We want our own palletizing robot arm. Our dealers sell to mid-sized plants that stack sacks, crates and cartons by hand, and they keep losing those sales to arms we can't supply. It has to carry 140 kg, gripper included, and put its mounting plate anywhere from 1.6 to 2.5 m out from the swing axis, between 0.5 and 1.6 m above the floor. It must reach all the way round, with no dead sector. One round trip with a quarter turn shouldn't take more than 8 seconds, and every load should land within 1 mm of the last. Loads stay level, but some infeed conveyors slope, so the plate must be able to follow up to 8 degrees.

It bolts to a concrete floor, indoors, 0 to 40 °C, with plenty of cardboard dust. The dealers' forklifts are small, so keep the arm under 1,400 kg. Grippers come with the ISO 9409-1 pattern: 125 mm circle, six M10. We already buy the control cabinet, which runs on 400 V three-phase and stands beside the arm. The gripper needs 6 bar air and 24 V signals brought out onto the arm; the dealer does the last stretch. Keep the arm's own cables out of the way of the boxes. A dealer's fitter should be able to change any motor with hand tools, without taking the arm apart.

Plan for 400 a year. Without the cabinet, the arm mustn't cost us more than 30,000 dollars to build. We're a foundry and machine shop. Two limits: long work doesn't fit the milling machine and has to go on the gantry, and we can't grind gear teeth here.

## Design

The payload weighs 1,373 N, and the arm must hold it 2.5 m out. What decides the layout is where that moment goes.

**Keeping the forearm's moment off the shoulder**

The obvious arm has a drive at each joint. I size it at the brief's limit, low down and 2.5 m out. With the shoulder axis 240 mm in front of the swing axis, payload and wrist (140 + 55 kg by my estimate) hang 2.26 m from the shoulder: 195 × 9.81 × 2.26 = 4,320 N m. An elbow motor and reducer weigh 86 kg and add some 660 N m, and the links' own weight takes the sum past 6,000. That needs a bigger reducer than the 4,900 N m class.

So I put the elbow's motor on the shoulder axis too. It turns a 280 mm crank, and a rod parallel to the lower arm works the elbow's tail. This parallelogram sets the forearm's angle to the horizon whatever the lower arm does, and the shoulder carries the outer links only as weight at the elbow. At the same place the elbow stands 0.78 m in front of the shoulder: 330 kg × 9.81 × 0.78 m = 2,530 N m, and lower arm and rod bring about 650 more. That makes 3,200 of the 4,900 the reducer is rated for, and the rest serves for lifting. Only a level lower arm would use it all, and there the plate would be below the floor.

A counterweight would spare the motor, but balancing 3,200 N m at 0.6 m takes 540 kg, and the arm would weigh over 1,700 kg against the 1,400 allowed. The motor and its brake hold the load instead.

The lower arm is 1,200 mm between pivots. The forearm puts the tilt axis 1,730 mm out and 180 mm above the elbow pivot, 1,739 mm in a straight line. The controller keeps the lower arm 62 to 145° above the forearm's direction, so the parallelogram never flattens. At 62° the two links give 2,607 mm, and with the 240 the reach is 2,847 mm. At 2.5 m out the plate still rises to 1.8 m.

**The five drives**

The elbow needs 195 × 9.81 × 1.73 = 3,310 N m for payload and wrist. The forearm tube adds some 350, and the housing and motors behind the pivot give part of it back: about 3,500 against 4,250 rated. The rod never comes nearer than 43° to its dead centre, so it carries at most 3,500 / (0.28 × sin 43°) = 18 kN. Its middle bows 107 mm rearward, and that bow bends it: 18,300 × 107 / 33,700 mm³ plus 5 MPa of direct stress makes 63 MPa in the 70 mm round section. At the drive's 11,000 N m peak it is about 200 MPa, so the rod is ductile iron, cast in one piece with its eyes. Such peaks come back with every hard lift, so its fatigue strength with the cast skin on has to be worked out before release.

Shoulder, elbow and swing use one motor: 40 N m continuous, 115 peak, 3,000 rpm. Shoulder and elbow share a reducer size and differ in ratio, 156 and 133, which gives 115 and 135°/s. One motor in three places serves the cost aim and the dealers' shelves.

At the drives' peak the rod carries 11,000 / (0.28 × sin 43°) = 58 kN, which pulls at one shoulder drive and pushes at the other. With the torque, that takes the most heavily loaded of the M12 screws that hold the two drives to the turret past the limit of their friction. So four 16 mm dowels at each drive take the shear, and could carry it without the screws' friction: 58,000 / 4 + 11,000 / (4 × 0.17) = 31,000 N on each at the elbow's drive, and about as much at the shoulder's. On the 14 mm that they reach into the far plate this presses with 140 MPa, and softer ductile irons yield at 250.

The swing needs a free centre for the cables. Its motor stands beside the axis and drives a 109-tooth gear round a fixed tube, then a hollow 41:1 reducer: 128:1 in all and 140°/s. With the payload at 2.5 m (875 kg m²) and about as much again for the arm, 7,800 N m peak gives 4.5 rad/s². A quarter turn then takes about 1.2 s.

A fixed swing stop would cost a sector: a 55 mm dog and a 50 mm stop at 262 mm radius block 23°. So the dog throws over a lever, which lies against its slot 2° past half a turn either way. The lever is soft steel. An overrun bends it, and it is then replaced.

For the wrist I considered levelling rods, which keep the plate plumb for nothing, but they can't follow a sloping conveyor. A driven tilt gives 10° each way at every forearm angle. Its 950 N m would also hold the payload 0.69 m off the axis. Tilt and flange motors sit behind the elbow, and two concentric shafts run through the forearm. At the wrist they would add 19 kg at 1.73 m, 325 N m more for the elbow, and their cables would lie among the boxes. The price is a train of spur and mitre gears. The flange's train also passes the tilt axis, so the controller must correct the flange whenever the wrist tilts.

**Iron behind, aluminium in front**

The forearm is an aluminium casting, 160 mm outside and 138 inside. Where its wall has thinned, 200 mm from the root, it carries about 3.1 kN m: 3.1e6 / 180,000 mm³ = 17 MPa. The elbow's peak makes about three times that, and the casting's fatigue under it is still to be calculated. The same tube in iron weighs 35 kg more, and 35 × 9.81 × 0.78 = 270 N m more would hang on the shoulder, and about as much on the elbow. The wrist castings are aluminium for the same reason.

Turret, lower arm, crank and elbow housing are ductile iron. The lower arm is a 15 mm box, about 227 × 234 mm at its waist. The base is plain cast iron. Welded steel boxes would also work, but at 400 a year they cost jigs, welding hours and stress relief on every piece, and the same machining afterwards. A pattern is paid once, and the foundry is ours.

Casting asks for draft, cores that can be held, and stock on every machined face. Lower arm, rod and forearm are too long for the mill. Lower arm and rod therefore have their pivot seats on two opposite sides, within reach of the gantry, and the forearm has flat end faces located by dowels instead of turned pilots. Round pieces are turned from bar where the size allows. Spur gears are hobbed and case-hardened here, and their flanks are ground outside. Mitre gears, reducers, motors and bearings are bought.

One millimetre at 2.5 m is 1.4 minutes of arc. That calls for cycloidal reducers, and for taper roller bearings at the elbow and both rod eyes, preloaded by a ground shim or spacer, in seats bored in line.

The forearm grows more than the steel shafts inside it: 1.6 m × 10e-6 × 30 K = 0.5 mm. So the front bearing alone locates them and the two rear ones float.

**Cables through the middle**

Motor and encoder cables, an 8 mm air hose and a gripper cable leave a box behind the base and rise through the swing tube. They fill about a seventh of its 80 mm liner, so each can twist by itself. The three large motors' cables branch off on the turret. Clamps grip the rest at both sides of shoulder and elbow, and between these they run inside the lower arm. Air and signals end at a bracket on the elbow.

**Putting it together**

The swing reducer is screwed to the base from above and the turret to the reducer. The crank goes between the cheeks with its reducer, then the rod, then the lower arm, whose reducer slides in from outside. Once the screws that hold a shoulder drive to the turret are tight, its dowel holes are reamed through both pieces and the dowels driven in. The elbow housing drops into the fork and is held by two stubs, and the rod is pinned to its tail. The forearm arrives with its wrist built, then come the wrist motors and the harness. Each motor comes off with four screws, bringing its pinion or input gear. It takes the brake with it, so the joint must be propped first. A bolted strut for shoulder and elbow must come with the arm and adjust to any pose, since a dead motor stays where it stopped. It must bear on the turret and hold the 4,900 N m of a level lower arm and the elbow's 3,500; where it seats has to be worked out.

**Against the brief**

- Payload 140 kg: met by estimate for a load centred under the plate, with 3,200 of 4,900 N m at the shoulder and 3,500 of 4,250 at the elbow. Full torque and full speed together are for short peaks only.
- Working range: met, 2.85 m reach, and 1.8 m high at 2.5 m out. The near low corner, 1.6 m out and 0.5 m high, needs 135° between the arms, and 145 is allowed.
- All round: met, 180° each way.
- Sloping conveyor: met, 10°, where it slopes toward the arm or away from it. Missed where it slopes sideways, since the plate tilts about one axis only; such a conveyor must be placed to run toward the arm. Can the dealers always arrange that? If not, the wrist needs a second tilt axis, with its weight and cost.
- 8 s round trip: to be tested. Two swings take about 2.4 s of it.
- 1 mm placing: to be tested.
- Mass: met by estimate, about 1,200 kg; to be weighed.
- Concrete floor: not shown. The feet take eight M20 anchors; their pull when the loaded arm stops hard has to be worked out, and their hold in each floor is to be tested.
- Gripper pattern and 400 V: met, with six M10 on a 125 mm circle and five 400 V motors. The air line and the 24 V cable are there; pressure under flow is to be tested.
- Cables: met along base and lower arm. Short loops still show at shoulder and elbow; how near the boxes come to them is open, and a loop within their reach needs a guard.
- Dust and temperature: lip seals at the moving joints; to be tested.
- Motor change: missed at shoulder and elbow until the strut is worked out. Four screws each; to be tried with a fitter.
- 30,000 dollars: not costed, which must be done before release. Shared motors and reducers, own castings and bought mitre gears serve it.
- 400 a year: not shown. The patterns and drilling jigs are chosen for it, but the gantry's hours for 1,200 long castings a year have to be added up.

Three weak spots remain. The front buffers take an estimated 0.45 kJ of the 1.2 kJ that the loaded arm brings at full speed, so the brakes must take the rest, and the buffers are replaced after a crash. Over a floor the arm first meets the two on the lower arm's back, which end its folding one at a time and so take half as much. These and the front ones must grow until they stop the loaded arm from full speed without the brakes; their sizes and seats have to be worked out, and so has what the two rear ones can take, which catch one link each. The turret's cheek roots may see around 250 MPa at the drives' peak, which I want measured on the first one. Softer ductile irons yield at 250, so the roots must be thickened before that; how much has to be worked out, and it uses some of the 200 kg still free. The shoulder ring is thickest where its web meets its wall, and may shrink hollow there unless the foundry feeds it well; the pattern needs a feeder at that spot, and the first castings must be cut open to see.

**What could still drop the arm**

Strut, buffers and cheek roots are not yet changed in the model that follows. All three hold up its release. So do the fatigue of rod and forearm, the anchors' pull and the cost, which are still to be worked out, and the question about sideways conveyors, since a second tilt axis would change the wrist.

design.py (build123d, millimetres) builds the pieces and their assembly, and ends with product, the parts list, where each made piece names the folder of its shop programs. Its other words: bodies: what moves as one, the first standing still; joins: how the copies of a body hold; joints: a tree, each at 0 in the pose drawn; stops: copies that meet at the end of a range; loops: pins that close a linkage; couples: gears, screws, belts and cables; followers: pushed along until they touch; order: each copy with the way it comes from, and how far; show: about six seconds of the product at work; stands: false if it is held, hung or bolted down; mounted: what a wall, door or bench holds; pushed: stays until it is moved on; yearly: how many are made in a year; spec: the ratings, loads, sizes and flows of such a product; drives: what moves each axis; tools: tool points with their payload; harnesses: wires and cables with their ends, holds and runs, cut to length; tolerances: datums, sizes and fits that matter, by piece. Part 1 of 5:

FILE: design.py
"""Five-axis palletizing robot, 140 kg: swing, shoulder, elbow by crank and rod, wrist tilt and flange."""

import math
from collections import namedtuple
from functools import cache

from build123d import *


# ---------------------------------------------------------------- kinds of feature
# A plane's z points out of the metal, toward the tool.
Seat = namedtuple("Seat", "name plane d top floor cored fit", defaults=(0, False))  # round face or bore; cored: what is open before
Flat = namedtuple("Flat", "name plane x0 x1 y0 y1 top")  # oblong face, cleared from top down to its plane
Holes = namedtuple("Holes", "name plane spots d depth kind sink", defaults=("plain", None))  # plain, tapped or reamed; sink: (d, depth)
Keyseat = namedtuple("Keyseat", "d z key")  # in a shaft along z, facing +x
Key = namedtuple("Key", "w h length sunk")  # DIN 6885 A
Turned = namedtuple("Turned", "outside inside ramps grooves mouth", defaults=((), (), (), 0))  # steps (diameter, length) from z = 0 up; mouth: the radius at the bore's ends
Ramp = namedtuple("Ramp", "z drop run")  # a long lead-in on the outside edge at z, for a seal's lip or a loose ring
Groove = namedtuple("Groove", "z width d root")  # from z up, in the face of diameter d
Circlip = namedtuple("Circlip", "d root slot thick lug back gap")  # DIN 472, or without lugs a snap ring WR
Teeth = namedtuple("Teeth", "module count start width")
Mitre = namedtuple("Mitre", "module count width front back hub")  # front and back are measured from the cones' apex
Bearing = namedtuple("Bearing", "bore od width")
Needles = namedtuple("Needles", "bore od width count")
Taper = namedtuple("Taper", "bore od width cone cup corners roller count race lean apex reach")  # as on the maker's sheet
Motor = namedtuple("Motor", "side length flange spigot circle screw shaft reach draw key skirt dome bearing")
Buffer = namedtuple("Buffer", "d height thread stud")
Clamp = namedtuple("Clamp", "bore length height pitch")  # DIN 3015-1

# ---------------------------------------------------------------- axes and pose
SHOULDER_OUT, SHOULDER_UP = 240, 720
ARM_LENGTH = 1200
FOREARM_LENGTH, FOREARM_RISE = 1730, 180
FLANGE_DROP = 215
CRANK_RADIUS, CRANK_LEAD = 280, 188  # crank and elbow tail, and their angle from the forearm
ARM_ANGLE, FOREARM_ANGLE = 111, 8
ARM_LIMITS, FOREARM_LIMITS, TILT_LIMIT = (-10, 145), (-97, 15), 10
OVERRUN = 2  # from a limit to its buffer
FOLD_STOPS = (46, 147)  # buffers keep the lower arm this far above the forearm's direction

# ---------------------------------------------------------------- shop sizes
DRAFT, STOCK, MOST_STOCK = 1.5, 3, 6  # of the sand castings
LEAD_IN = 0.5
PRESS, SLIP, PUSH = 0.03, 0.05, 0.02  # on the diameter; a push fit slides by hand
SHRINK_FIT, PILOT_PLAY = 0.08, 0.2  # into a warmed casting; of the large pilots
HUB_FITS = {15: 0.03, 18: 0.04, 25: 0.04, 35: 0.03}  # ground bores on ground shafts
O_RING, O_RING_ROOM = 2, (5.6, 1.5)  # cord; its recess round a motor's spigot: wider by, depth
O_RING_GROOVE = (2.7, 1.55)  # in a carrier: width, and depth from the bore that it seals
CUTTER = 20  # leaves the corners of the oblong faces
DRILL_POINT = 140
BACKLASH = 0.02
PITCH = {3: 0.5, 4: 0.7, 5: 0.8, 6: 1, 8: 1.25, 10: 1.5, 12: 1.75, 16: 2, 20: 2.5}
CLEAR = {3: 3.4, 4: 4.5, 5: 5.5, 6: 6.6, 8: 9, 10: 11, 12: 13.5, 16: 17.5}
CLINCH = {3: (4.2, 6.3, 1.5), 4: (5.4, 7.9, 2), 5: (6.4, 8.7, 2), 6: (8.7, 11, 4)}  # self-clinching nuts: shank, body, height
CAP_HEAD = {3: (5.5, 2.5), 4: (7, 3), 5: (8.5, 4), 6: (10, 5), 8: (13, 6), 10: (16, 8), 12: (18, 10), 16: (24, 14), 20: (30, 17)}  # ISO 4762: head, key


def polar(r, angle, about=(0, 0)):
    return (about[0] + r * math.cos(math.radians(angle)), about[1] + r * math.sin(math.radians(angle)))


def circle_of(r, count, first=0.0):
    return [polar(r, first + 360 * k / count) for k in range(count)]


def facing(way, x=0.0, y=0.0, z=0.0):
    """A plane that looks along one of the piece's axes. Its x is the piece's x, or y where it looks along x."""
    normal = Vector(*(float(way[1] == axis) for axis in "XYZ")) * (1 if way[0] == "+" else -1)
    return Plane((x, y, z), x_dir=(0, 1, 0) if way[1] == "X" else (1, 0, 0), z_dir=normal)


def radial(r, angle, z=0.0, about=(0, 0)):
    """A plane that looks away from an upright axis."""
    return Plane((*polar(r, angle, about), z), x_dir=(0, 0, 1), z_dir=(*polar(1, angle), 0))


def tip(teeth):
    return teeth.module * (teeth.count + 2)


def centres(a, b):
    return a.module * (a.count + b.count) / 2


def housing(bearing, tight=PRESS):
    return bearing.od - tight


def journal(bearing, tight=PRESS):
    return bearing.bore + tight


def hub_bore(shaft):
    return shaft - HUB_FITS[shaft]


def motor_seats(plane, motor, depth):
    wider, deep = O_RING_ROOM
    return [Seat("motor seal", plane, motor.spigot + wider, 0, -deep, 100), Seat("motor pilot", plane, motor.spigot, -deep, -depth, 100, True)]


def o_ring_groove(z, bore, play):
    width, depth = O_RING_GROOVE
    return Groove(z, width, bore - play, bore - 2 * depth)


def circlip_groove(clip, z):
    return Groove(z - (clip.slot - clip.thick) / 2, clip.slot, clip.d, clip.root)


def clamp_screws(clamp):
    """A clamp stands on its seat's plane, and the harness passes along x."""
    return [(0, side * clamp.pitch / 2) for side in (-1, 1)]


def length_of(piece):
    return sum(length for _, length in piece.outside)


# ---------------------------------------------------------------- bought units
KEY_10, KEY_8, KEY_6, KEY_5, KEY_4 = Key(10, 8, 50, 5), Key(8, 7, 32, 4), Key(6, 6, 14, 3.5), Key(5, 5, 12, 3), Key(4, 4, 10, 2.5)
MAIN_MOTOR = Motor(side=174, length=240, flange=20, spigot=114.3, circle=200, screw=12, shaft=35, reach=72, draw=10, key=KEY_10, skirt=16, dome=42, bearing=Bearing(40, 68, 15))
WRIST_MOTOR = Motor(side=130, length=155, flange=14, spigot=110, circle=145, screw=8, shaft=24, reach=47, draw=8, key=KEY_8, skirt=12, dome=36, bearing=Bearing(30, 55, 13))
CAP_WALL = 2.5
MOTOR_COLLAR = 8  # from a motor's face to its shaft's shoulder
POWER_SOCKET, ENCODER_SOCKET = (26, 22, 24), (15, 12, 16)  # diameter, stand-out, distance from the motor's rear face
B6002, B6005, B6007, B6812, B6824 = Bearing(15, 32, 9), Bearing(25, 47, 12), Bearing(35, 62, 14), Bearing(60, 78, 10), Bearing(120, 150, 16)
# The journals of 6002, 6005 and 6007 are ground to k5 and the seats of 6005 to K6, and all are drawn at their nominal size; a ball bearing is two plain rings
FLOATING = (B6007, B6812, B6824)
HK1512, HK1612, HK1816 = Needles(15, 21, 12, 20), Needles(16, 22, 12, 22), Needles(18, 24, 16, 24)
T30211 = Taper(55, 100, 22.75, 21, 18, (2, 1.5), 10.6, 20, 14.931, 13.149, -154.252, 170.338)
T32008 = Taper(40, 68, 19, 19, 14.5, (1, 1), 6.6, 22, 13.856, 12.358, -114.304, 126.157)
SWING_SEAL, ELBOW_SEAL, ROD_SEAL = Bearing(100, 120, 12), Bearing(80, 100, 10), Bearing(50, 72, 8)
SHAFT_SEAL, TILT_SEAL = Bearing(35, 62, 7), Bearing(60, 80, 7)
BORE_CIRCLIP = Circlip(62, 65, 2.15, 2, 7.3, 5.5, 8)
SHAFT_CIRCLIP = Circlip(35, 34, 1.6, 1.5, 0, 2.3, 3)  # its groove is ground, 0.05 less deep than the maker's sheet gives
INNER_CIRCLIP = Circlip(18, 17.2, 1.3, 1.2, 0, 1.75, 3)
THRUST_WASHER, KEEPER = Bearing(22, 38, 1.5), Bearing(5.3, 15, 1)
ELBOW_SHIM, ROD_SPACER = Bearing(53, 78, 1), Bearing(40.1, 54, 6)  # picked or ground at assembly: they set the taper bearings' preload
POST_FLATS, POST_LENGTH, POST_STUD = 13, 80, 10  # M8 standoffs that the main motors' branches are tied to
STAY_WIDTH, STAY_END = 12, 98  # the strip that holds the wrist motors' branch behind the tilt motor
BUFFER = Buffer(50, 30, 10, 16)
REAR_BUFFER = Buffer(75, 50, 12, 20)
TRUNK_CLAMP, ARM_CLAMP, CLAMP_WIDTH, CLAMP_COVER = Clamp(38, 71, 58, 52), Clamp(22, 50, 36, 33), 30, 3  # they grip the sleeved harness at both sides of each joint
TOOTHED_WASHER, EARTH_NUT = Bearing(6.4, 11, 0.7), (6, 10, 5.2)  # under each earth lug; the coat is masked there

# ---------------------------------------------------------------- base: x forward, y to the robot's left, z up
BASE_LENGTH, BASE_WIDTH, FOOT_H, DECK_H, BASE_H, BASE_WALL = 670, 610, 37, 160, 168, 22
BASE_CORNER = [(335, 155), (245, 155), (150, 235), (150, 305)]  # the body is cut back round each foot
BASE_REAR = -330
BASE_BOSS_D, BOSS_UNDERSIDE, SWING_PILOT_D = 370, 128, 200
ANCHORS = [(sx * x, sy * y) for x, y in ((225, 265), (285, 215)) for sx in (1, -1) for sy in (1, -1)]  # for M20
STOP_BLOCK = (-70, 10, -297, -223, 224)  # x, x, y, y, top
# The turret's dog throws a lever over, which lies on its slot's lip 2 degrees past half a turn, either way. The lever is a soft steel bar: an overrun
# bends it over the lip, with some 12 kN m and up to 9 kJ against the 7 of the loaded arm at full speed, and it is then renewed
STOP_PIVOT = facing("-Y", 35, -260, 45)
STOP_WIDTH, STOP_THICK, STOP_LENGTH, STOP_THROW, STOP_LIP = 50, 40, 216, 19, 90  # its end and the lip are measured from the pivot
STOP_PIN, STOP_PIN_WALL = (25, 80), 5  # a spring pin, which grips its hole; it shears at 438 kN, and the yielding lever puts 135 on it
STOP_HOUSING = [(-56, -37, 10), (56, -37, 10), (75, 70, 6), (100, 70), (100, 100), (-92, 100)]  # the walls round the lever's slot, cored out under both lips
STOP_EYE = Seat("eye", facing("+Z", z=STOP_THICK), STOP_PIN[0] + 0.4, 0, -STOP_THICK - 0.5, 0, True)
BRACE_SPOTS = [(288, 110), (-106, -258)]  # for the shipping brace, which locks the swing
POCKET_SCREWS = [(x, z) for x in (-115, 115) for z in (58, 142)]  # a fork pocket is screwed to each side, and the folded robot is lifted standing on the two
CARRIER_SCREWS, CARRIER_SCREW_Z = circle_of(135, 12, 15), 272  # down through the swing reducer's carrier
TUBE_FOOT_Z = 144
CABLE_TUBE = Turned([(SWING_SEAL.bore, 236)], [(90, 206), (91, 30)], [Ramp(236, 3, 8)])
TUBE_LINER = Turned([(89.5, 233), (91.1, 25), (98, 6)], [(80, 264)], mouth=4)  # keeps the twisting harness off the tube and the cored hole under it
BOX_SCREWS = [(y, z) for y in (-85, 85) for z in (42, 142)]
BASE_BONDS = [(-120, z) for z in (60, 95, 130)]  # earth wires from the inlet, to the turret and to the lid
BASE_CUTS = [
    *[Flat("soles, ends", facing("-Z"), -350, 350, *sorted((side * 232, side * 310)), STOCK + 3) for side in (1, -1)],
    Flat("soles, middle", facing("-Z"), -350, 350, -252, 252, STOCK + 3),
    Flat("rear face, lower half", facing("-Z", z=85), BASE_REAR - 22, BASE_REAR, -310, 310, 85),
    Flat("rear face, upper half", facing("+Z", z=84), BASE_REAR - 22, BASE_REAR, -170, 170, 78),
    Seat("reducer face", facing("+Z", z=BASE_H), BASE_BOSS_D + 10, STOCK, 0, 90),
    Seat("reducer pilot", facing("+Z", z=BASE_H), SWING_PILOT_D, 0, -6, 90, True),
    Seat("cable tube seat", facing("+Z", z=TUBE_FOOT_Z), SWING_SEAL.bore - SHRINK_FIT, 18, 0, 90, True),
    Holes("carrier screws", facing("+Z", z=BASE_H), CARRIER_SCREWS, 16, 29, "tapped"),
    *[Holes(f"{name} brace thread", facing("+Z", z=DECK_H + 12), [spot], 20, 37, "tapped", (36, 2)) for name, spot in zip(("front", "side"), BRACE_SPOTS)],
    *[Holes("pocket screws", facing(way, y=side * BASE_WIDTH / 2), [(x, -side * z) for x, z in POCKET_SCREWS], 16, 25, "tapped") for way, side in (("+Y", 1), ("-Y", -1))],
    Holes("stop pin", STOP_PIVOT.offset(STOP_PIN[1] / 2 + 5), [(0, 0)], STOP_PIN[0], STOP_PIN[1] + 12),
    Holes("anchor holes", facing("+Z", z=FOOT_H), ANCHORS, 24, FOOT_H, sink=(42, 1.5)),
    Holes("box screws", facing("-X", x=BASE_REAR), [(y, -z) for y, z in BOX_SCREWS + BASE_BONDS], 6, 11, "tapped"),
]

# connector box
SHEET, BEND_R = 2.5, 2.5
BOX_DEPTH, BOX_WIDTH, BOX_LOW, BOX_HIGH = 145, 510, 15, 205
LID_PLAY, LID_APRON, LID_RELIEF = 0.2, 20, 5.5  # floor and wall are welded to a tub, and the lid reaches down over it all round
GASKET_THICK, GASKET_WIDTH, GASKET_SQUEEZE = 4, 10, 1.4  # between the lid and the tub's rim
WALL_WIDTH, LID_DEPTH = BOX_WIDTH - 2 * (SHEET + LID_PLAY), BOX_DEPTH + 2 * (SHEET + LID_PLAY)
BOX_REAR, BOX_MIDDLE = BASE_REAR - BOX_DEPTH, BASE_REAR - BOX_DEPTH / 2
BOX_TOP, BOX_FLOOR_WIDTH = BOX_HIGH - SHEET - GASKET_THICK + GASKET_SQUEEZE, WALL_WIDTH - 2 * SHEET
LID_SCREWS, LID_HOLE_D = [(BOX_REAR + 20, z) for z in (50, 110, 170)], 6
GLAND_THREAD, GLAND_FLATS, GLAND_NUT_FLATS, GLAND_LENGTH = 63, 68, 75, 43  # M63 x 1.5; its cap nut is inside the box, under the lid
GLAND_SEAL = Bearing(38, 53, 24)  # slit, with a hole for each of the 13 cables, which are drawn as one
BOX_WAY_D, BOX_WAY_Z = GLAND_THREAD + 0.5, 72
BULKHEAD_THREAD, BULKHEAD_FLATS, BULKHEAD_HOLE_D = 16, 19, 16.3  # of the gripper's air unions and M12 connectors
UNION_REACH, SOCKET_REACH = 20, 14  # behind the sheet's face
SERVICE_INLETS, PLUG_D = [(-40, 120), (0, 120)], 16  # air and tool cable; the plugged holes let a driver reach the box's screws
PANEL_Z, BATTERY_Z = 120, 135  # the power inlet stands in line with the gland
POWER_INLET_Y, SIGNAL_INLET_Y, BATTERY_Y, EARTH_Y = 0, 52, 170, -190
POWER_INLET, BATTERY_CASE = (84, 36), (80, 80)  # their cut-outs
INLET_SCREWS = [(POWER_INLET_Y + y, BOX_WAY_Z + z) for y in (-51.5, 51.5) for z in (-16, 16)]  # size 16 B housing, 103 x 32
SIGNAL_SCREWS = [(SIGNAL_INLET_Y + y, PANEL_Z + z) for y in (-12.5, 12.5) for z in (-12.5, 12.5)]
BATTERY_SCREWS = [(BATTERY_Y + y, BATTERY_Z + z) for y in (-46.5, 46.5) for z in (-30, 30)]
PANEL_HOLES = [([(SIGNAL_INLET_Y, PANEL_Z)], 20.2), ([(EARTH_Y, PANEL_Z)], CLEAR[6]), (INLET_SCREWS + BATTERY_SCREWS, CLINCH[4][0]), (SIGNAL_SCREWS, CLINCH[3][0]),
               (SERVICE_INLETS, BULKHEAD_HOLE_D), (BOX_SCREWS, PLUG_D)]
BOARD, BOARD_STANDOFF = (70, 130, 1.6), 12
BOARD_AT = (BASE_REAR - 70, 165, BOX_LOW + BOARD_STANDOFF)
BOARD_HOLES = [(x, y) for x in (-30, 30) for y in (-60, 0, 60)]
GUARD, GUARD_X, GUARD_SCREWS = (35, 300, 125), BASE_REAR - 66, [(-22, -110), (-22, 110)]  # upright plate between box and turret
BOARD_SEATS = Holes("board", facing("+Z", *BOARD_AT[:2], BOX_LOW + SHEET), BOARD_HOLES, CLINCH[3][0], SHEET)
WALL_HOLES = [
    Holes("lid, near side", facing("-Y", y=-WALL_WIDTH / 2), LID_SCREWS, CLINCH[5][0], SHEET),
    Holes("lid, far side", facing("+Y", y=WALL_WIDTH / 2), [(x, -z) for x, z in LID_SCREWS], CLINCH[5][0], SHEET),
]
GUARD_HOLES = Holes("guard", facing("+Z", GUARD_X, 0, BOX_HIGH), GUARD_SCREWS, CLINCH[5][0], SHEET)
LID_STUD = Holes("earth stud", facing("+Z", BOX_REAR + 40, -190, BOX_HIGH), [(0, 0)], 6, SHEET)

# ---------------------------------------------------------------- swing drive
SWING_CASE_D, SWING_CASE_TOP, SWING_SPIGOT_D, SWING_RATIO = 420, 262, 350, 41
CASE_SCREW_R, CASE_SCREW_Z, CASE_THREAD = 196, 303, 24  # the turret's screws go down through its floor into the case
SWING_SPIGOT_H = 18  # it guides the turret before the centre gear's bearing enters its seat
SWING_DRAIN = radial(SWING_CASE_D / 2 - 4, 15, 205)
CENTRE_TEETH, SWING_TEETH = Teeth(3, 109, 0, 28), Teeth(3, 35, 0, 32)
CENTRE_GEAR_Z, SWING_MOTOR_Z, SWING_MOTOR_ANGLE = 304, 375, 143
SWING_MOTOR_AT = polar(centres(CENTRE_TEETH, SWING_TEETH), SWING_MOTOR_ANGLE)
CENTRE_GEAR = Turned([(tip(CENTRE_TEETH), 28), (128, 4), (journal(B6824), B6824.width)], [(130, 6), (104, 42)])
GEAR_SCREWS = circle_of(77, 6)
CENTRE_GEAR_CUTS = [Holes("screw holes", facing("+Z", z=28), GEAR_SCREWS, CLEAR[8], 28, sink=(15, 9))]
SWING_PINION = Turned([(tip(SWING_TEETH), 32), (55, 33)], [(MAIN_MOTOR.shaft + 0.02, 65)])

# ---------------------------------------------------------------- turret: x forward, y up, z toward the near side
FOOT_R, FOOT_LOW, FOOT_HIGH = 305, 274, 316
TUB_ROWS = [(300, 285), (360, 352), (430, 402), (500, 430)]  # height, how far the chin stands forward
TUB_R, TUB_WALL, TUB_FLOOR, TUB_RIM = 262, 18, 305, 484
TUB_CORNERS, CHIN_RIM, RIM_BLEND = (42, 110), 478, 15  # the chin's near and far corner, its rim, and the rim's blend into the cheeks
NEAR_CHEEK, FAR_CHEEK = (208, 275), (165, 240)  # inner and outer faces
NEAR_CHEEK_R, FAR_CHEEK_R, FAR_PAD_R, FAR_WALL = 225, 192, 213, (214, 254)
ROOT_FACES, ROOT_CORNERS, FAR_RIB_X = (NEAR_CHEEK[0], FAR_WALL[0]), (60, 150), 300  # inside the tub both cheeks run down to its floor, and the far one's front rib to the chin
GEAR_ROOM_D, GEAR_ROOM_TOP, DECK_R, DECK_TOP, SEAL_TOP = 342, 338, 184, 356, 374
CABLE_PORT, CABLE_PORT_D = (120, 480), 46
PORT_MOUTH_D = 110  # the ports flare toward the inside, where the cables come in aslant
BUFFER_SPOTS, BUFFER_Y = [(362, -42), (362, 42)], 490
PEDESTAL_X, PEDESTAL_Z, PEDESTAL_TOP = 95, 104, 523  # their buffers catch the lower arm and the crank at the rear
PEDESTALS = [(PEDESTAL_X, side * PEDESTAL_Z) for side in (-1, 1)]
DOG_AT, DOG_D, DOG_LOW, DOG_SEAT, DOG_BOSS_R = (-STOP_PIVOT.origin.X, -STOP_PIVOT.origin.Y), 55, STOP_BLOCK[4] + 2, (272, 342), 42
STOP_DOG = Turned([(DOG_D + SHRINK_FIT, DOG_SEAT[1] - DOG_LOW)])
TIE_POSTS, TURRET_BONDS = [(42, -135), (42, 135)], [(-45, -105), (-15, -115)]
# The cable bridge stands on two bosses. Its upright carries the clamp on the swing axis, and its sloping top the one that aims the harness at the shoulder
BRIDGE_BOSSES, BRIDGE_Z, BRIDGE_SIDES, BRIDGE_SHEET = [(115, -20), (115, 36)], 392, (-38, 54), 4
BRIDGE_TOE, BRIDGE_KNEE, BRIDGE_SLOPE, BRIDGE_TOP = 130, (TRUNK_CLAMP.height / 2, 490), 35, 80
TRUNK_SEAT = Plane((BRIDGE_KNEE[0], 0, 418), x_dir=(0, 0, 1), z_dir=(-1, 0, 0))
MAST_SEAT = Plane(Pos(BRIDGE_KNEE[0], 24, BRIDGE_KNEE[1]) * Rot(0, -BRIDGE_SLOPE, 0) * Pos(BRIDGE_TOP - CLAMP_WIDTH / 2 - 2, 0))
BRIDGE_CUTS = [Holes("foot", facing("-Z", z=BRIDGE_Z), [(x, -y) for x, y in BRIDGE_BOSSES], CLEAR[8], BRIDGE_SHEET),
               *[Holes("clamp nuts", seat, clamp_screws(clamp), CLINCH[6][0], BRIDGE_SHEET) for seat, clamp in ((TRUNK_SEAT, TRUNK_CLAMP), (MAST_SEAT, ARM_CLAMP))]]
TURRET_SCREWS = [polar(CASE_SCREW_R, SWING_MOTOR_ANGLE + 40 + 14 * k) for k in range(21)]  # none under the swing motor
RING_SCREWS = [polar(195, side + 25 * k) for side in (90, 270) for k in range(-3, 4)]
FAR_SCREWS = circle_of(170, 12, 15)
# The shoulder drives' dowels take the shear off their screws. Their holes are reamed through plate and cheek together, once the screws are tight
DRIVE_DOWEL = (16, 40)
RING_DOWELS, FAR_DOWELS = [polar(195, side + a) for side in (90, 270) for a in (-37.5, 37.5)], circle_of(170, 4, 60)
TRANSPORT_HOLES = [(x, y) for x in (225, 285) for y in (410, 455)]
SIDE_PADS, SIDE_PAD_HOLES = [(205, 315, 388, 472), (62, 148, 362, 410)], [(80, 385), (120, 385)]
TURRET_BLANKS = [facing("+Z", 114, 441, NEAR_CHEEK[1] - 3), Plane(facing("+Y").location * radial(FOOT_R + 3, 15, 271).location)]  # screws in spare threads
NEAR_BORE, FAR_BORE = 336, 296
SWING_MOTOR_SCREWS = [polar(MAIN_MOTOR.circle / 2, SWING_MOTOR_ANGLE + 45 + 90 * k, SWING_MOTOR_AT) for k in range(4)]
NEAR_FACE = facing("+Z", SHOULDER_OUT, SHOULDER_UP, NEAR_CHEEK[1])
FAR_FACE = facing("-Z", SHOULDER_OUT, SHOULDER_UP, -FAR_CHEEK[1])
SOLE = facing("-Y", y=SWING_CASE_TOP)
MOTOR_PAD = facing("+Y", SWING_MOTOR_AT[0], SWING_MOTOR_Z, -SWING_MOTOR_AT[1])
SWING_NIPPLE, SWING_VENT, DRAINS = (-85, -120), (155, -25), [polar(232, a) for a in (-40, 40, 190, 225)]
DOG_FACE = facing("-Y", DOG_AT[0], DOG_SEAT[0], -DOG_AT[1])
TURRET_CUTS = [
    Seat("sole", SOLE, 436, MOST_STOCK, 0, 330),
    Seat("reducer pilot", SOLE, SWING_SPIGOT_D, 0, -SWING_SPIGOT_H - 1, 338, True),
    Seat("centre gear bearing", facing("-Y", y=GEAR_ROOM_TOP), housing(B6824, -PUSH), 0, -15, 106, True),
    Seat("dog face", DOG_FACE, DOG_D + 12, MOST_STOCK, 0),
    Seat("dog seat", DOG_FACE, DOG_D, 0, DOG_SEAT[0] - DOG_SEAT[1], 0, True),
    Seat("seal seat", facing("+Y", y=SEAL_TOP), SWING_SEAL.od, 0, -SWING_SEAL.width, 106, True),
    Seat("motor pad", MOTOR_PAD, 240, 11, 0, 110),
    *motor_seats(MOTOR_PAD, MAIN_MOTOR, 33),
    Holes("motor screws", facing("+Y", y=SWING_MOTOR_Z), SWING_MOTOR_SCREWS, 12, 24, "tapped"),
    Holes("case screws", SOLE, [(x, -y) for x, y in TURRET_SCREWS], CLEAR[12], TUB_FLOOR - SWING_CASE_TOP + 2),
    *[Seat("screw seats", facing("+Y", x, CASE_SCREW_Z, -y), 20, 5, 0, CLEAR[12]) for x, y in TURRET_SCREWS],
    Holes("tie posts", facing("+Y", y=DECK_TOP), TIE_POSTS, 8, POST_STUD + 2, "tapped", (18, 1)),  # blind, over the gear room
    Holes("bond screws", facing("+Y", y=DECK_TOP), TURRET_BONDS, 6, 18, "tapped", (18, 1)),
    Holes("bridge screws", facing("+Y", y=BRIDGE_Z + 2), BRIDGE_BOSSES, 8, 20, "tapped", (36, 2)),
    Holes("grease ways", facing("+Y", y=DECK_TOP), [SWING_NIPPLE, SWING_VENT], 6, 18, "tapped", (14, 1)),
    Holes("drains", facing("+Y", y=TUB_FLOOR), DRAINS, 8, 44),
    Holes("buffers", facing("+Y", y=BUFFER_Y + 2), BUFFER_SPOTS, BUFFER.thread, 20, "tapped", (BUFFER.d, 2)),
    *[Seat("pedestals", facing("+Y", x, PEDESTAL_TOP, z), REAR_BUFFER.d + 7, 2, 0) for x, z in PEDESTALS],
    Holes("rear buffers", facing("+Y", y=PEDESTAL_TOP), PEDESTALS, REAR_BUFFER.thread, 23, "tapped"),
    *[Holes("spare threads", plane, [(0, 0)], 8, 12, "tapped") for plane in TURRET_BLANKS],
    Holes("spare threads", facing("+Z", z=NEAR_CHEEK[1]), SIDE_PAD_HOLES, 8, 14, "tapped"),
    Seat("ring face", NEAR_FACE, 2 * NEAR_CHEEK_R + 6, 6, 0, NEAR_BORE - 10),
    Seat("ring bore", NEAR_FACE, NEAR_BORE, 0, NEAR_CHEEK[0] - NEAR_CHEEK[1] - 1, NEAR_BORE - 10, True),
    Holes("ring screws", NEAR_FACE, RING_SCREWS, 12, 25, "tapped"),
    Holes("ring dowels", NEAR_FACE, RING_DOWELS, DRIVE_DOWEL[0], 21, "reamed"),
    Holes("near transport holes", facing("+Z", z=NEAR_CHEEK[1]), TRANSPORT_HOLES, 12, 20, "tapped"),
    Seat("plate face", FAR_FACE, 384, 15, 0, FAR_BORE - 10),
    Seat("plate bore", FAR_FACE, FAR_BORE, 0, -51, FAR_BORE - 10, True),
    Holes("plate screws", FAR_FACE, FAR_SCREWS, 12, 23, "tapped"),
    Holes("plate dowels", FAR_FACE, FAR_DOWELS, DRIVE_DOWEL[0], 26, "reamed"),
    Holes("far transport holes", facing("-Z", z=-FAR_WALL[1]), [(x, -y) for x, y in TRANSPORT_HOLES], 12, 16, "tapped"),
]

# ---------------------------------------------------------------- shoulder drives: distances from the middle plane
CARRIER_FACE, HUB_FACE, MOTOR_FACE = 222, 142, 270
REDUCER_D, REDUCER_BODY_D, REDUCER_FLANGE, CARRIER_D = 330, 276, 30, 240
INPUT_SCREW_Z = 189  # the input gear's draw screw bears here
SHOULDER_RATIO, ELBOW_RATIO = 156, 133
HUB_SCREWS = circle_of(150, 16, 11.25)
PLATE_SCREWS = [polar(95, 90 * k + a) for k in range(4) for a in (-20, 0, 20)]
MAIN_MOTOR_SCREWS = circle_of(MAIN_MOTOR.circle / 2, 4, 45)
PLATE_Z, PLATE_TOP = CARRIER_FACE - 6, 39  # where ring and far plate begin, and their face under the motor plate
GREASE_WAYS = [polar(111, 10), polar(111, 260)]  # fill and drain, over the ports in the reducer's face
SHOULDER_RING = Turned([(NEAR_BORE - PILOT_PLAY, 59), (444, 20)], [(CARRIER_D, 6), (70, 33), (256, 40)])
FAR_PLATE = Turned([(FAR_BORE - PILOT_PLAY, 24), (380, 15)], [(CARRIER_D, 6), (70, 33)])
PLATE_CUTS = [
    Holes("carrier screws", facing("+Z", z=PLATE_TOP), PLATE_SCREWS, CLEAR[16], 33, sink=(26, 17)),
    Holes("motor screws", facing("+Z", z=PLATE_TOP), MAIN_MOTOR_SCREWS, 12, 24, "tapped"),
    Holes("grease ways", facing("+Z", z=PLATE_TOP), GREASE_WAYS, 6, 33),
]
SHOULDER_RING_CUTS = [*PLATE_CUTS, Holes("ring screws", facing("+Z", z=79), RING_SCREWS, CLEAR[12], 20, sink=(20, 12.5)),
                      Holes("spare threads", facing("+Z", z=79), [polar(195, a) for a in (-8, 82)], 6, 10, "tapped"), Holes("jacking holes", facing("+Z", z=79), circle_of(195, 2), 8, 20),
                      Holes("dowels", facing("+Z", z=79), RING_DOWELS, DRIVE_DOWEL[0], 21, "reamed")]
FAR_PLATE_CUTS = [*PLATE_CUTS, Holes("plate screws", facing("+Z", z=PLATE_TOP), FAR_SCREWS, CLEAR[12], 15), Holes("jacking holes", facing("+Z", z=PLATE_TOP), circle_of(170, 2), 8, 15),
                 Holes("dowels", facing("+Z", z=PLATE_TOP), FAR_DOWELS, DRIVE_DOWEL[0], 16, "reamed")]
MOTOR_PLATE = Turned([(70 - SLIP, 4), (250, 15)], [(60, 12), (MAIN_MOTOR.spigot, 7 - O_RING_ROOM[1]), (MAIN_MOTOR.spigot + O_RING_ROOM[0], O_RING_ROOM[1])])
MOTOR_PLATE_CUTS = [Holes("motor screws", facing("+Z", z=19), MAIN_MOTOR_SCREWS, CLEAR[12], 15), Holes("grease ways", facing("+Z", z=19), GREASE_WAYS, 6, 15, "tapped")]

# ---------------------------------------------------------------- lower arm: x toward the elbow, y rearward, z toward the near side
ARM_ROWS = [  # x, front, rear, far side, near side
    (-60, -150, 148, -130, 130), (45, -162, 157, -144, 134), (150, -169, 137, -162, 148), (255, -186, 100, -171, 165), (360, -200, 58, -158, 158),
    (465, -210, 26, -139, 139), (570, -215, 14, -121, 121), (675, -213, 14, -117, 117), (780, -202, 21, -134, 134), (885, -181, 34, -164, 164),
    (990, -152, 51, -182, 182), (1095, -124, 68, -185, 185), (1200, -93, 86, -184, 184)]
ARM_WALL, ARM_EDGE = 15, 22
HUB_R, HUB_BACK = 166, 72
HUB_POCKET = [(0, 88), (98, 88), (100, 109), (131, 109), (134, 145), (132, 170), (0, 170)]  # room for the reducer's nose
ARM_STEP = (268, 296, 62)  # the far side is cut back for the crank: radii, and the face that is left
FORK_GAP, FORK_FACE, FORK_R = 110, 188, 97
CROTCH = [(740, -222), (1020, -112), (1020, 130)]
ARM_SEATS = [facing("+Z", 175, -20, -42), Plane(facing("-Y", 870, 5, -55).location * Rot(0, 0, -19))]  # pads for the harness's clamps, a hand's length inside the mouth and the window
ARM_PADS, ARM_BOND = [(-20, 40, -30, 60, 20), (-20, 20, -30, 30, 27)], (25, 45)  # x, x, y, y, and thickness with the wall, through which they are tapped; the earth lug on the first
EYE_R = 52  # of the rod
EYE_WAY = [(55, 165), (110, 200), (110, 230)]  # the mouth takes the corner off the stop pad, where the rod's lower eye swings past
FOLD_BUFFERS = [radial(-EYE_R - BUFFER.height, 90, about=polar(CRANK_RADIUS, CRANK_LEAD - FOLD_STOPS[0], (ARM_LENGTH, 0))),  # on the arm's back, where the rod's eyes come down
                radial(-EYE_R - BUFFER.height, CRANK_LEAD - FOLD_STOPS[1] + 90, about=polar(CRANK_RADIUS, CRANK_LEAD - FOLD_STOPS[1]))]
CAP_SCREWS = circle_of(68, 6, 30)
ARM_TOOLING = [(228, -110), (228, -20), (995, -90), (995, 20)]  # they hold the casting while it is machined
STUB_D = ELBOW_SEAL.bore
ARM_CUTS = [
    Seat("reducer face", facing("+Z", z=HUB_FACE), 344, 12, 0, 262),
    Seat("reducer pilot", facing("+Z", z=HUB_FACE), REDUCER_BODY_D, 0, -14, 262, True),
    Holes("hub screws", facing("+Z", z=HUB_FACE), HUB_SCREWS, 12, 23, "tapped"),
    *[Holes("buffers", plane, [(0, 0)], BUFFER.thread, 20, "tapped") for plane in FOLD_BUFFERS],
    *[Holes("clamp screws", Plane(seat.offset(-pad[4]).location * Rot(180, 0, 0)), [(x, -y) for x, y in clamp_screws(ARM_CLAMP) + more], 6, pad[4], "tapped")
      for seat, pad, more in zip(ARM_SEATS, ARM_PADS, ([ARM_BOND], []))],
    Holes("tooling holes", facing("+Z", z=164), ARM_TOOLING[:2], 8, 22),
    Holes("tooling holes", facing("-Z", z=-ARM_STEP[2]), [(x, -y) for x, y in ARM_TOOLING[:2]], 8, ARM_WALL),
    *[cut for way, side in (("+Z", 1), ("-Z", -1)) for plane in [facing(way, ARM_LENGTH, 0, side * FORK_FACE)] for cut in (
        Seat("cap face", plane, 2 * FORK_R + 4, 6, 0, 70),
        Holes("tooling holes", facing(way, z=side * FORK_FACE), [(x, side * y) for x, y in ARM_TOOLING[2:]], 8, 80),
        Seat("stub bore", plane, STUB_D, 0, FORK_GAP - FORK_FACE - 1, 70, True),
        Holes("cap screws", plane, CAP_SCREWS, 8, 18, "tapped"))],
]
ELBOW_BEARING_Z, ELBOW_HUB_FACE = 66, 107
PIVOT_STUB = Turned([(journal(T30211, -PUSH / 2), T30211.width), (68, 4.25), (STUB_D - PUSH, 95 - ELBOW_SHIM.width)], ramps=[Ramp(0, 1, 2), Ramp(27, 2.5, 5)])
STUB_SCREWS = circle_of(22, 3, 90)  # they draw the stub up to its cap, so that the shim between the two sets the preload
STUB_CUTS = [Holes(name, facing("+Z", z=length_of(PIVOT_STUB)), spots, d, depth, "tapped") for name, spots, d, depth in (("puller thread", [(0, 0)], 16, 28), ("stub screws", STUB_SCREWS, 8, 18))]
ELBOW_CAP = Turned([(180, 12)])
ELBOW_CAP_CUTS = [Holes("screw holes", facing("+Z", z=12), CAP_SCREWS + STUB_SCREWS, CLEAR[8], 12, sink=(14, 8))]

# ---------------------------------------------------------------- crank, rod and their pins
CRANK_PARTING, CRANK_HUB_R = -108, 163
LEVER_BACK, LEVER_FRONT, CRANK_PIN_D = -130, -76, 56  # the pin's head lies on the lever's back, and its shank runs through lever and boss
CRANK_STEPS = [(146, -94), (112, -74), (60, -68)]  # rings on the hub's inner face: radius, z
CRANK_PAD = (LEVER_FRONT + 6, LEVER_BACK - 9)  # front and back of the pad that meets the rear buffer
CLEVIS = (39, 73)  # inner and outer faces of the cheeks that hold a pin
EYE_FACE, CONE_FACE = 36, T32008.width + ROD_SPACER.width / 2
ROD_D, ROD_BOW, ROD_KNEE, ROD_BEND_R = 70, 107, 210, 175
EYE_NIPPLES = [facing("+Y", x, EYE_R) for x in (0, ARM_LENGTH)]
ROD_TOOLING = [(x, 56 * ROD_BOW / ROD_KNEE) for x in (56, ARM_LENGTH - 56)]  # on the necks' neutral line; they hold the casting while it is machined
MARK_ANGLE = 165  # the block for the crank's zero-mark label
CRANK_TOOLING = [(200, 36), (200, -36), polar(177, MARK_ANGLE)]
CRANK_BLANK = facing("+Z", *polar(154, 157.5), CRANK_PARTING)
PIN_HEAD, PIN_SCREWS, PIN_JOURNAL = (86, 8), circle_of(36, 6, 30), (journal(T32008, -PUSH / 2), 62)
CRANK_CUTS = [
    Holes("tooling holes", facing("+Z", z=CRANK_PAD[0]), CRANK_TOOLING[:1], 8, CRANK_PAD[0] - CRANK_PAD[1] + 2),
    Holes("tooling holes", facing("+Z", z=LEVER_FRONT), CRANK_TOOLING[1:2], 8, LEVER_FRONT - LEVER_BACK + STOCK + 2),
    Holes("tooling holes", facing("+Z", z=CRANK_PARTING), CRANK_TOOLING[2:], 8, 54),
    Holes("spare thread", CRANK_BLANK, [(0, 0)], 8, 12, "tapped"),
    Seat("reducer face", facing("-Z", z=-HUB_FACE), REDUCER_D + 4, 22, 0, 262),
    Seat("reducer pilot", facing("-Z", z=-HUB_FACE), REDUCER_BODY_D, 0, -14, 262, True),
    Holes("hub screws", facing("-Z", z=-HUB_FACE), HUB_SCREWS, 12, 23, "tapped"),
    Seat("pin head face", facing("-Z", CRANK_RADIUS, 0, LEVER_BACK), 2 * EYE_R, STOCK, 0),
    Holes("pin screws", facing("-Z", CRANK_RADIUS, 0, LEVER_BACK), PIN_SCREWS, 8, 15, "tapped"),
    Seat("pin bore", facing("-Z", CRANK_RADIUS, 0, LEVER_BACK), CRANK_PIN_D, 0, LEVER_BACK + CLEVIS[0] + 2.5, CRANK_PIN_D - 8, True),
]
ROD_CUTS = [
    Holes("tooling holes", facing("+Z", z=ROD_D / 2), ROD_TOOLING, 8, ROD_D),
    *[cut for x in (0, ARM_LENGTH) for way, side in (("+Z", 1), ("-Z", -1)) for plane in [facing(way, x, 0, side * EYE_FACE)] for cut in (
        Seat("face", plane, 2 * EYE_R + 6, 6, 0, 56), Seat("seal seat", plane, ROD_SEAL.od, 0, -10, 56, True), Seat("bearing seat", plane, housing(T32008), -10, -33, 56, True))],
    *[Holes("grease ways", plane, [(0, 0)], *hole) for plane in EYE_NIPPLES for hole in ((6, 8, "tapped"), (3, 24))],
]
LIP_RAMP, NOSE_RAMP = (1.8, 3.5), (3, 5.5)  # the pin's nose picks up the spacer between the cones


def pin_with(*shank):
    shoulder = PIN_HEAD[1] + sum(length for _, length in shank)
    return Turned([PIN_HEAD, *shank, PIN_JOURNAL], ramps=[Ramp(shoulder, *LIP_RAMP), Ramp(shoulder + PIN_JOURNAL[1], *NOSE_RAMP)])


def pin_cuts(pin):
    return [Holes("draw thread", facing("+Z", z=length_of(pin)), [(0, 0)], 16, 28, "tapped"), Holes("screw holes", facing("-Z"), PIN_SCREWS, CLEAR[8], PIN_HEAD[1])]


CRANK_PIN = pin_with((CRANK_PIN_D + PRESS, -LEVER_BACK - CLEVIS[0]), (ROD_SEAL.bore - PUSH, CLEVIS[0] - CONE_FACE))
ROD_PIN = pin_with((ROD_SEAL.bore - PUSH, CLEVIS[1] - CONE_FACE))
PIN_CAP = Turned([(ROD_SEAL.bore - PUSH, CLEVIS[1] - CONE_FACE)], [(T32008.bore + PUSH, 20), (CLEAR[16], 14), (26, 17)], [Ramp(0, *LIP_RAMP)])

# ---------------------------------------------------------------- elbow housing: x along the forearm, y up, z toward the near side
ELBOW_HUB_R, TAIL_R, TAIL_WEB = 72, 55, 20
TAIL = polar(CRANK_RADIUS, CRANK_LEAD)
GEARBOX_REAR, GEARBOX_FRONT, GEARBOX_LOW, GEARBOX_HIGH, GEARBOX_HALF = -165, -88, 82, 222, 137
NECK_R = 70
ROOT_R, ROOT_THICK, ROOT_TOP, ROOT_BOTTOM = 128, 22, 90, 105  # the forearm's root flange and its two flats
SADDLE, SADDLE_HALF = (-30, 12, 50, 106), 98  # x, x, y, y; it stands the root flange on the hub, over both bearings
THROAT_X, THROAT_R = -142, 20  # the tail's web sweeps up into the gearbox's underside
ROOT_SCREWS = [polar(108, side * (90 + a)) for side in (1, -1) for a in (-36, -13.5, 9, 31.5, 54)]
ROOT_DOWELS = [polar(100, 40), polar(100, -40)]  # dowels in place of a turned pilot
DOWEL_SLIP_D, DOWEL_POSITION = 8.03, 0.02  # each pair is pressed into one piece and slips into the other; the zone for the root's holes
WRIST_PINION_TEETH, WHEEL_TEETH = Teeth(2.5, 20, 0, 18), Teeth(2.5, 40, 0, 18)
WRIST_MOTOR_ANGLE = 113  # round the forearm's axis, from the top
WRIST_MOTORS_AT = [polar(centres(WRIST_PINION_TEETH, WHEEL_TEETH), side * WRIST_MOTOR_ANGLE) for side in (1, -1)]
WRIST_MOTOR_SCREWS = circle_of(WRIST_MOTOR.circle / 2, 4, 45)
TAIL_SEAT = Plane(Pos(-85, -85, 57) * Rot(0, 0, 169))  # of the harness's last clamp
WEB_TOOLING = [(-88, -48), (-45, 84), (-190, 4)]
ROOT_FACE, REAR_FACE = facing("+X", y=FOREARM_RISE), facing("-X", GEARBOX_REAR, FOREARM_RISE)
FILLER, GEARBOX_DRAIN = (-125, GEARBOX_HIGH + 6, 114), (-125, GEARBOX_LOW + 2, -70)  # new grease pushes the old across both meshes
PIVOT_NIPPLE = facing("+X", ELBOW_HUB_R)
OUTLET_BRACKET, BRACKET_SCREWS, SERVICE_OUTLETS = (35, 84, 44), [(-22, -32), (-22, 32)], [(-15, 28), (15, 28)]  # for the gripper's air and cable
BRACKET_SEAT = Plane((-145, 150, -GEARBOX_HALF), x_dir=(-1, 0, 0), z_dir=(0, 0, -1))
ELBOW_CUTS = [
    *[cut for way, side in (("+Z", 1), ("-Z", -1)) for cut in (
        Seat("hub face", facing(way, z=side * ELBOW_HUB_FACE), 2 * ELBOW_HUB_R + 4, STOCK, 0, 84),
        Seat("bearing seat", facing(way, z=side * ELBOW_HUB_FACE), housing(T30211), 0, ELBOW_BEARING_Z - ELBOW_HUB_FACE, 84, True),
        Seat("tail face", facing(way, *TAIL, side * CLEVIS[1]), 92, STOCK, 0),
        Seat("pin bore", facing(way, *TAIL, side * CLEVIS[1]), ROD_SEAL.bore, 0, -35, 0, True))],
    Holes("pin screws", facing("-Z", *TAIL, -CLEVIS[1]), PIN_SCREWS, 8, 15, "tapped"),
    Seat("clamp seat", TAIL_SEAT, 72, STOCK, 0),
    Holes("clamp screws", TAIL_SEAT, clamp_screws(ARM_CLAMP), 6, 14, "tapped"),
    *[Holes("tooling holes", facing("+Z", z=z), [spot], 9, min(2 * z, 80)) for spot, z in zip(WEB_TOOLING, (TAIL_WEB, 40, CLEVIS[1] - 3))],
    Holes("tooling holes", facing("-Z", z=3 - CLEVIS[1]), [(x, -y) for x, y in WEB_TOOLING[2:]], 9, 62),
    Flat("forearm face", ROOT_FACE, ELBOW_HUB_R - FOREARM_RISE, 115, -140, 140, 8),
    Seat("carrier seat", ROOT_FACE, 124, 0, -12, 110, True),
    Holes("forearm screws", ROOT_FACE, ROOT_SCREWS, 10, -SADDLE[0], "tapped"),
    Holes("dowels", ROOT_FACE, ROOT_DOWELS, 8, 10, "reamed"),
    Flat("motor face", REAR_FACE, GEARBOX_LOW - FOREARM_RISE - 12, 85, -150, 150, 8),
    *[cut for y, z in WRIST_MOTORS_AT for cut in motor_seats(facing("-X", GEARBOX_REAR, FOREARM_RISE + y, z), WRIST_MOTOR, 7)],
    Holes("motor screws", REAR_FACE, [(y + u, z + v) for y, z in WRIST_MOTORS_AT for u, v in WRIST_MOTOR_SCREWS], 8, 14, "tapped"),
    Flat("filler seat", facing("+Z", *FILLER[:2], FILLER[2] - 12), -21, 21, 0, 22, GEARBOX_HALF - FILLER[2] + 12),
    Holes("filler", facing("+Y", *FILLER), [(0, 0)], 12, 16, "tapped"),
    Holes("filler way", facing("+Y", *FILLER), [(0, 0)], 8, 67),
    Flat("drain seat", facing("-Z", *GEARBOX_DRAIN[:2], GEARBOX_DRAIN[2] + 12), -21, 21, 0, 22, GEARBOX_HALF + GEARBOX_DRAIN[2] + 12),
    Holes("drain", facing("-Y", *GEARBOX_DRAIN), [(0, 0)], 12, 22, "tapped"),
    Holes("grease way", PIVOT_NIPPLE, [(0, 0)], 6, 28, "tapped"),
    Holes("bracket screws", BRACKET_SEAT, BRACKET_SCREWS, 6, 11, "tapped"),
]

# drive shafts in the forearm
WHEEL_DISH = 5  # the inner wheel is dished over the boss for the motors' inner screws
WHEEL_X = (GEARBOX_REAR + MOTOR_COLLAR + WHEEL_DISH, GEARBOX_REAR + MOTOR_COLLAR + 22)  # where the inner and the outer shaft begin
TRANSFER_TEETH = Teeth(2, 32, 0, 14)
CROSS_X = -2 * centres(TRANSFER_TEETH, TRANSFER_TEETH)  # the cross shaft, from the tilt axis
SMALL_MITRE, LARGE_MITRE = Mitre(2.25, 24, 10, 21, 36, 38), Mitre(3, 28, 14, 37.5, 56, 48)
INNER_SHAFT_D, OUTER_SHAFT_D, OUTER_SHAFT_WALL = HK1816.bore, B6007.bore, 6
INNER_SHAFT_LENGTH = FOREARM_LENGTH + CROSS_X - SMALL_MITRE.front + 2 - WHEEL_X[0]
OUTER_SHAFT_LENGTH = FOREARM_LENGTH + CROSS_X - LARGE_MITRE.front - WHEEL_X[1]

INNER_RINGS_Z = (15.4, INNER_SHAFT_LENGTH - 17 - INNER_CIRCLIP.thick)  # inside the thrust washers; wheel and mitre gear are pressed up to them, which leaves 0.1 of end play
INNER_SHAFT = Turned([(INNER_SHAFT_D, INNER_SHAFT_LENGTH)], ramps=[Ramp(z, LEAD_IN, 2) for z in (0, INNER_SHAFT_LENGTH)], grooves=[circlip_groove(INNER_CIRCLIP, z) for z in INNER_RINGS_Z])
INNER_SHAFT_KEYS = [Keyseat(INNER_SHAFT_D, z, KEY_6) for z in (8, INNER_SHAFT_LENGTH - 9.5)]
OUTER_SHAFT_KEYS = [Keyseat(OUTER_SHAFT_D, z, KEY_6) for z in (24, OUTER_SHAFT_LENGTH - 10)]
NEEDLE_SEATS = [Holes("needle bearing", end, [(0, 0)], HK1816.od, HK1816.width, "reamed") for end in (facing("-Z"), facing("+Z", z=OUTER_SHAFT_LENGTH))]  # the gears' hubs close them to N6
WRIST_PINION = Turned([(tip(WRIST_PINION_TEETH), 18), (40, 22)], [(WRIST_MOTOR.shaft + 0.02, 40)])
INNER_WHEEL = Turned([(tip(WHEEL_TEETH), 18), (THRUST_WASHER.od, 2.4)], [(82, WHEEL_DISH + 1), (hub_bore(INNER_SHAFT_D), INNER_RINGS_Z[0] - 1)])
OUTER_WHEEL = Turned([(tip(WHEEL_TEETH), 18), (50, 14)], [(hub_bore(OUTER_SHAFT_D), 32)])
# The front bearing alone locates the shafts. The two at the rear keep the outer shaft from whirling, and slide in their carrier as the forearm warms
REAR_CARRIER = Turned([(76, 88), (124 - 2 * SLIP, 12)], [(housing(B6007, -PUSH), 100)], grooves=[o_ring_groove(93, 124, 2 * SLIP)])
CARRIER_NOSE = 14  # holds the front seal, inside the forearm
CARRIER_RINGS = (120, 94)  # bores of their O-rings
FRONT_CARRIER = Turned([(76, CARRIER_NOSE), (98 - SLIP, 18)], [(housing(B6007, PRESS / 2), 30), (55, 2)],
                       grooves=[circlip_groove(BORE_CIRCLIP, CARRIER_NOSE), o_ring_groove(21, 98, SLIP)])
STEADY_RING = (20, 1.5)  # two O-rings centre each steady in the outer shaft; it is an oil-filled bush that keeps the inner shaft from whirling
STEADY = Turned([(22.7, 20)], [(INNER_SHAFT_D + SLIP, 20)], grooves=[Groove(z, width, 22.7, 20.6) for z, width in ((3, 2), (8.5, 3), (15, 2))])
STEADIES_Z, DOG_SCREW = [OUTER_SHAFT_LENGTH * k // 3 for k in (1, 2)], (4, 6, 2.5, 1.25)  # a set screw's dog stands in each middle groove: thread, length, the dog's diameter and length
STEADY_SCREWS = Holes("steady screws", facing("+X", OUTER_SHAFT_D / 2), [(0, z + length_of(STEADY) / 2) for z in STEADIES_Z], DOG_SCREW[0], OUTER_SHAFT_WALL + 1, "tapped")

# ---------------------------------------------------------------- forearm: x along its axis from the root face
WRIST_FACE = -200  # from the tilt axis
FOREARM_END = FOREARM_LENGTH + WRIST_FACE
FOREARM_R, FOREARM_WALL, TIP_R, TIP_FLANGE_R, TAPER_X = 80, 11, 66, 82, 1150
FOREARM_FLANGE, ROOT_BLEND = 32, 18  # the root flange under its screws, and its blend into the tube
ROOT_BORE, ROOT_WALL_X = 54, (70, 200)  # the wall is thick behind the flange, and thins out between these
FOREARM_PADS, PAD_TOP, PAD_HALF = (215, 375, 1085), FOREARM_R + 7, 36  # for the gripper's valves and hose clamps
SHAFT_BEARINGS_X = (-91, FOREARM_END + BORE_CIRCLIP.thick, -16)
CIRCLIPS_X = (WHEEL_X[1] + length_of(OUTER_WHEEL), *[x + B6007.width for x in SHAFT_BEARINGS_X[::2]], SHAFT_BEARINGS_X[1] - SHAFT_CIRCLIP.thick)  # wheel and bearings are pressed up to them
OUTER_SHAFT = Turned([(OUTER_SHAFT_D, OUTER_SHAFT_LENGTH)], [(OUTER_SHAFT_D - 2 * OUTER_SHAFT_WALL, OUTER_SHAFT_LENGTH)], [Ramp(0, LEAD_IN, 3)],  # the seals go on over a fitting sleeve
                     [circlip_groove(SHAFT_CIRCLIP, x - WHEEL_X[1]) for x in CIRCLIPS_X])
HUMP = [(1120, 40), (1150, 72), (1255, 120), (1430, 122), (1496, 80), (1496, 40)]
HUMP_HALF, HUMP_SCOOP = 52, [(1205, 66), (1330, 100), (1440, 100), (1470, 60)]
FOREARM_GATE = (1395, 120.5, 0)
TIP_SCREW_ANGLES = (-8, 8, 172, 188)
ROW_SCREWS, ROW_HALF, ROW_TOP = [(y, 90) for y in range(-34, 35, 17)], 46, 100  # on the near side; a straight driver passes over the tilt reducer's seat
EAR_SCREWS, EAR_HALF, EAR_DEPTH = [(y, z) for y in (76, -76) for z in (-44, -64)], 86, 76  # beside the gear case, on the far side
TIP_SCREWS = [polar(73, a) for a in TIP_SCREW_ANGLES] + EAR_SCREWS
TIP_DOWELS = [polar(71, -45), polar(71, 225)]  # dowels in place of a turned pilot
FOREARM_CUTS = [
    Flat("root face", facing("-X"), -ROOT_BOTTOM - 10, ROOT_TOP + 10, -140, 140, 10),
    Flat("tip face", facing("+X", FOREARM_END), -95, 105, -110, 110, 10),
    *[Flat("pads", facing("+Y", x, PAD_TOP), -42, 42, -48, 48, top) for x, top in zip(FOREARM_PADS, (STOCK, STOCK, 42))],
    *[Flat("screw seats", facing("+Y" if y > 0 else "-Y", y=y - math.copysign(8.5, y)), FOREARM_FLANGE, FOREARM_FLANGE + CUTTER + 2, *sorted(math.copysign(v, -y * z) for v in (abs(z) - 18, 145)), 119 - abs(y))
      for y, z in ROOT_SCREWS],  # flats in place of spot faces
    Seat("gate", facing("+Y", *FOREARM_GATE), 40, 9, 0),  # the casting is fed here
    Holes("root screws", facing("-X"), ROOT_SCREWS, CLEAR[10], FOREARM_FLANGE),
    Holes("root dowels", facing("-X"), ROOT_DOWELS, DOWEL_SLIP_D, 11, "reamed"),
    Holes("wrist screws", facing("+X", FOREARM_END), TIP_SCREWS + ROW_SCREWS, 8, 17, "tapped"),
    Holes("tip dowels", facing("+X", FOREARM_END), TIP_DOWELS, 8, 10, "reamed"),
    Holes("pad screws", facing("+Y", y=PAD_TOP), [(x + u, 0) for x in FOREARM_PADS for u in (-14, 14)], 8, 11, "tapped"),
    Holes("clamp screws", facing("+Z", z=PAD_HALF), [(x, PAD_TOP - 8) for x in FOREARM_PADS], 6, 10, "tapped"),
]

# ---------------------------------------------------------------- wrist: origin on the tilt axis, z toward the near side
WRIST_GAP, WRIST_RING_R, WRIST_RING_FACE, WRIST_FLANGE, ROW_FLANGE = 58, 108, 80, 20, 35
CASE_FLOOR, CASE_FACE, CASE_R = -70, -104, (63, 57)  # the gear case on the far side
GEAR_PLANES = (-86, -102)  # flange train, tilt train
GEAR_COVER_THICK, GEAR_COVER_DRAIN = 15, (28, 0)
MITRE_NIPPLE = facing("+Y", -165, 59.5, 24)  # from here grease passes the mitre gears, the cross plate and the spur gears to the cover's drain
GEAR_COVER_SCREWS = [(49.5, 0), *[(x, side * y) for x, y in ((-15, 49.5), (-80, 52), (-160, 46.5)) for side in (1, -1)]]
TILT_CASE_SCREWS, TILT_CARRIER_SCREWS, COVER_SCREWS = circle_of(99, 12, 15), circle_of(45, 12, 15), circle_of(78, 8, -FOREARM_ANGLE)
TILT_CASE_TOP, TILT_SCREW_Z, TILT_PILOT_D = 112, 95, 150
TILT_RATIO, FLANGE_RATIO = 81, 27
KEEPERS = [polar(42.5, side * 124, (CROSS_X / 2, 0)) for side in (1, -1)]  # their washers hold the cross plate down
# Trunnion and quill are push fits, screwed down by their flanges; two threads in each flange jack it out
TRUNNION_D, TRUNNION_FLANGE, TRUNNION_SCREW_R = 64, (86, 4), 38.5
QUILL_D, QUILL_FLANGE, QUILL_SCREW_R, QUILL_FLOOR = 68, (96, 5), 41, 19
TRUNNION_SCREWS, QUILL_SCREWS = circle_of(TRUNNION_SCREW_R, 4, 45), circle_of(QUILL_SCREW_R, 4, 45)
WRIST_REAR = facing("-X", WRIST_FACE)
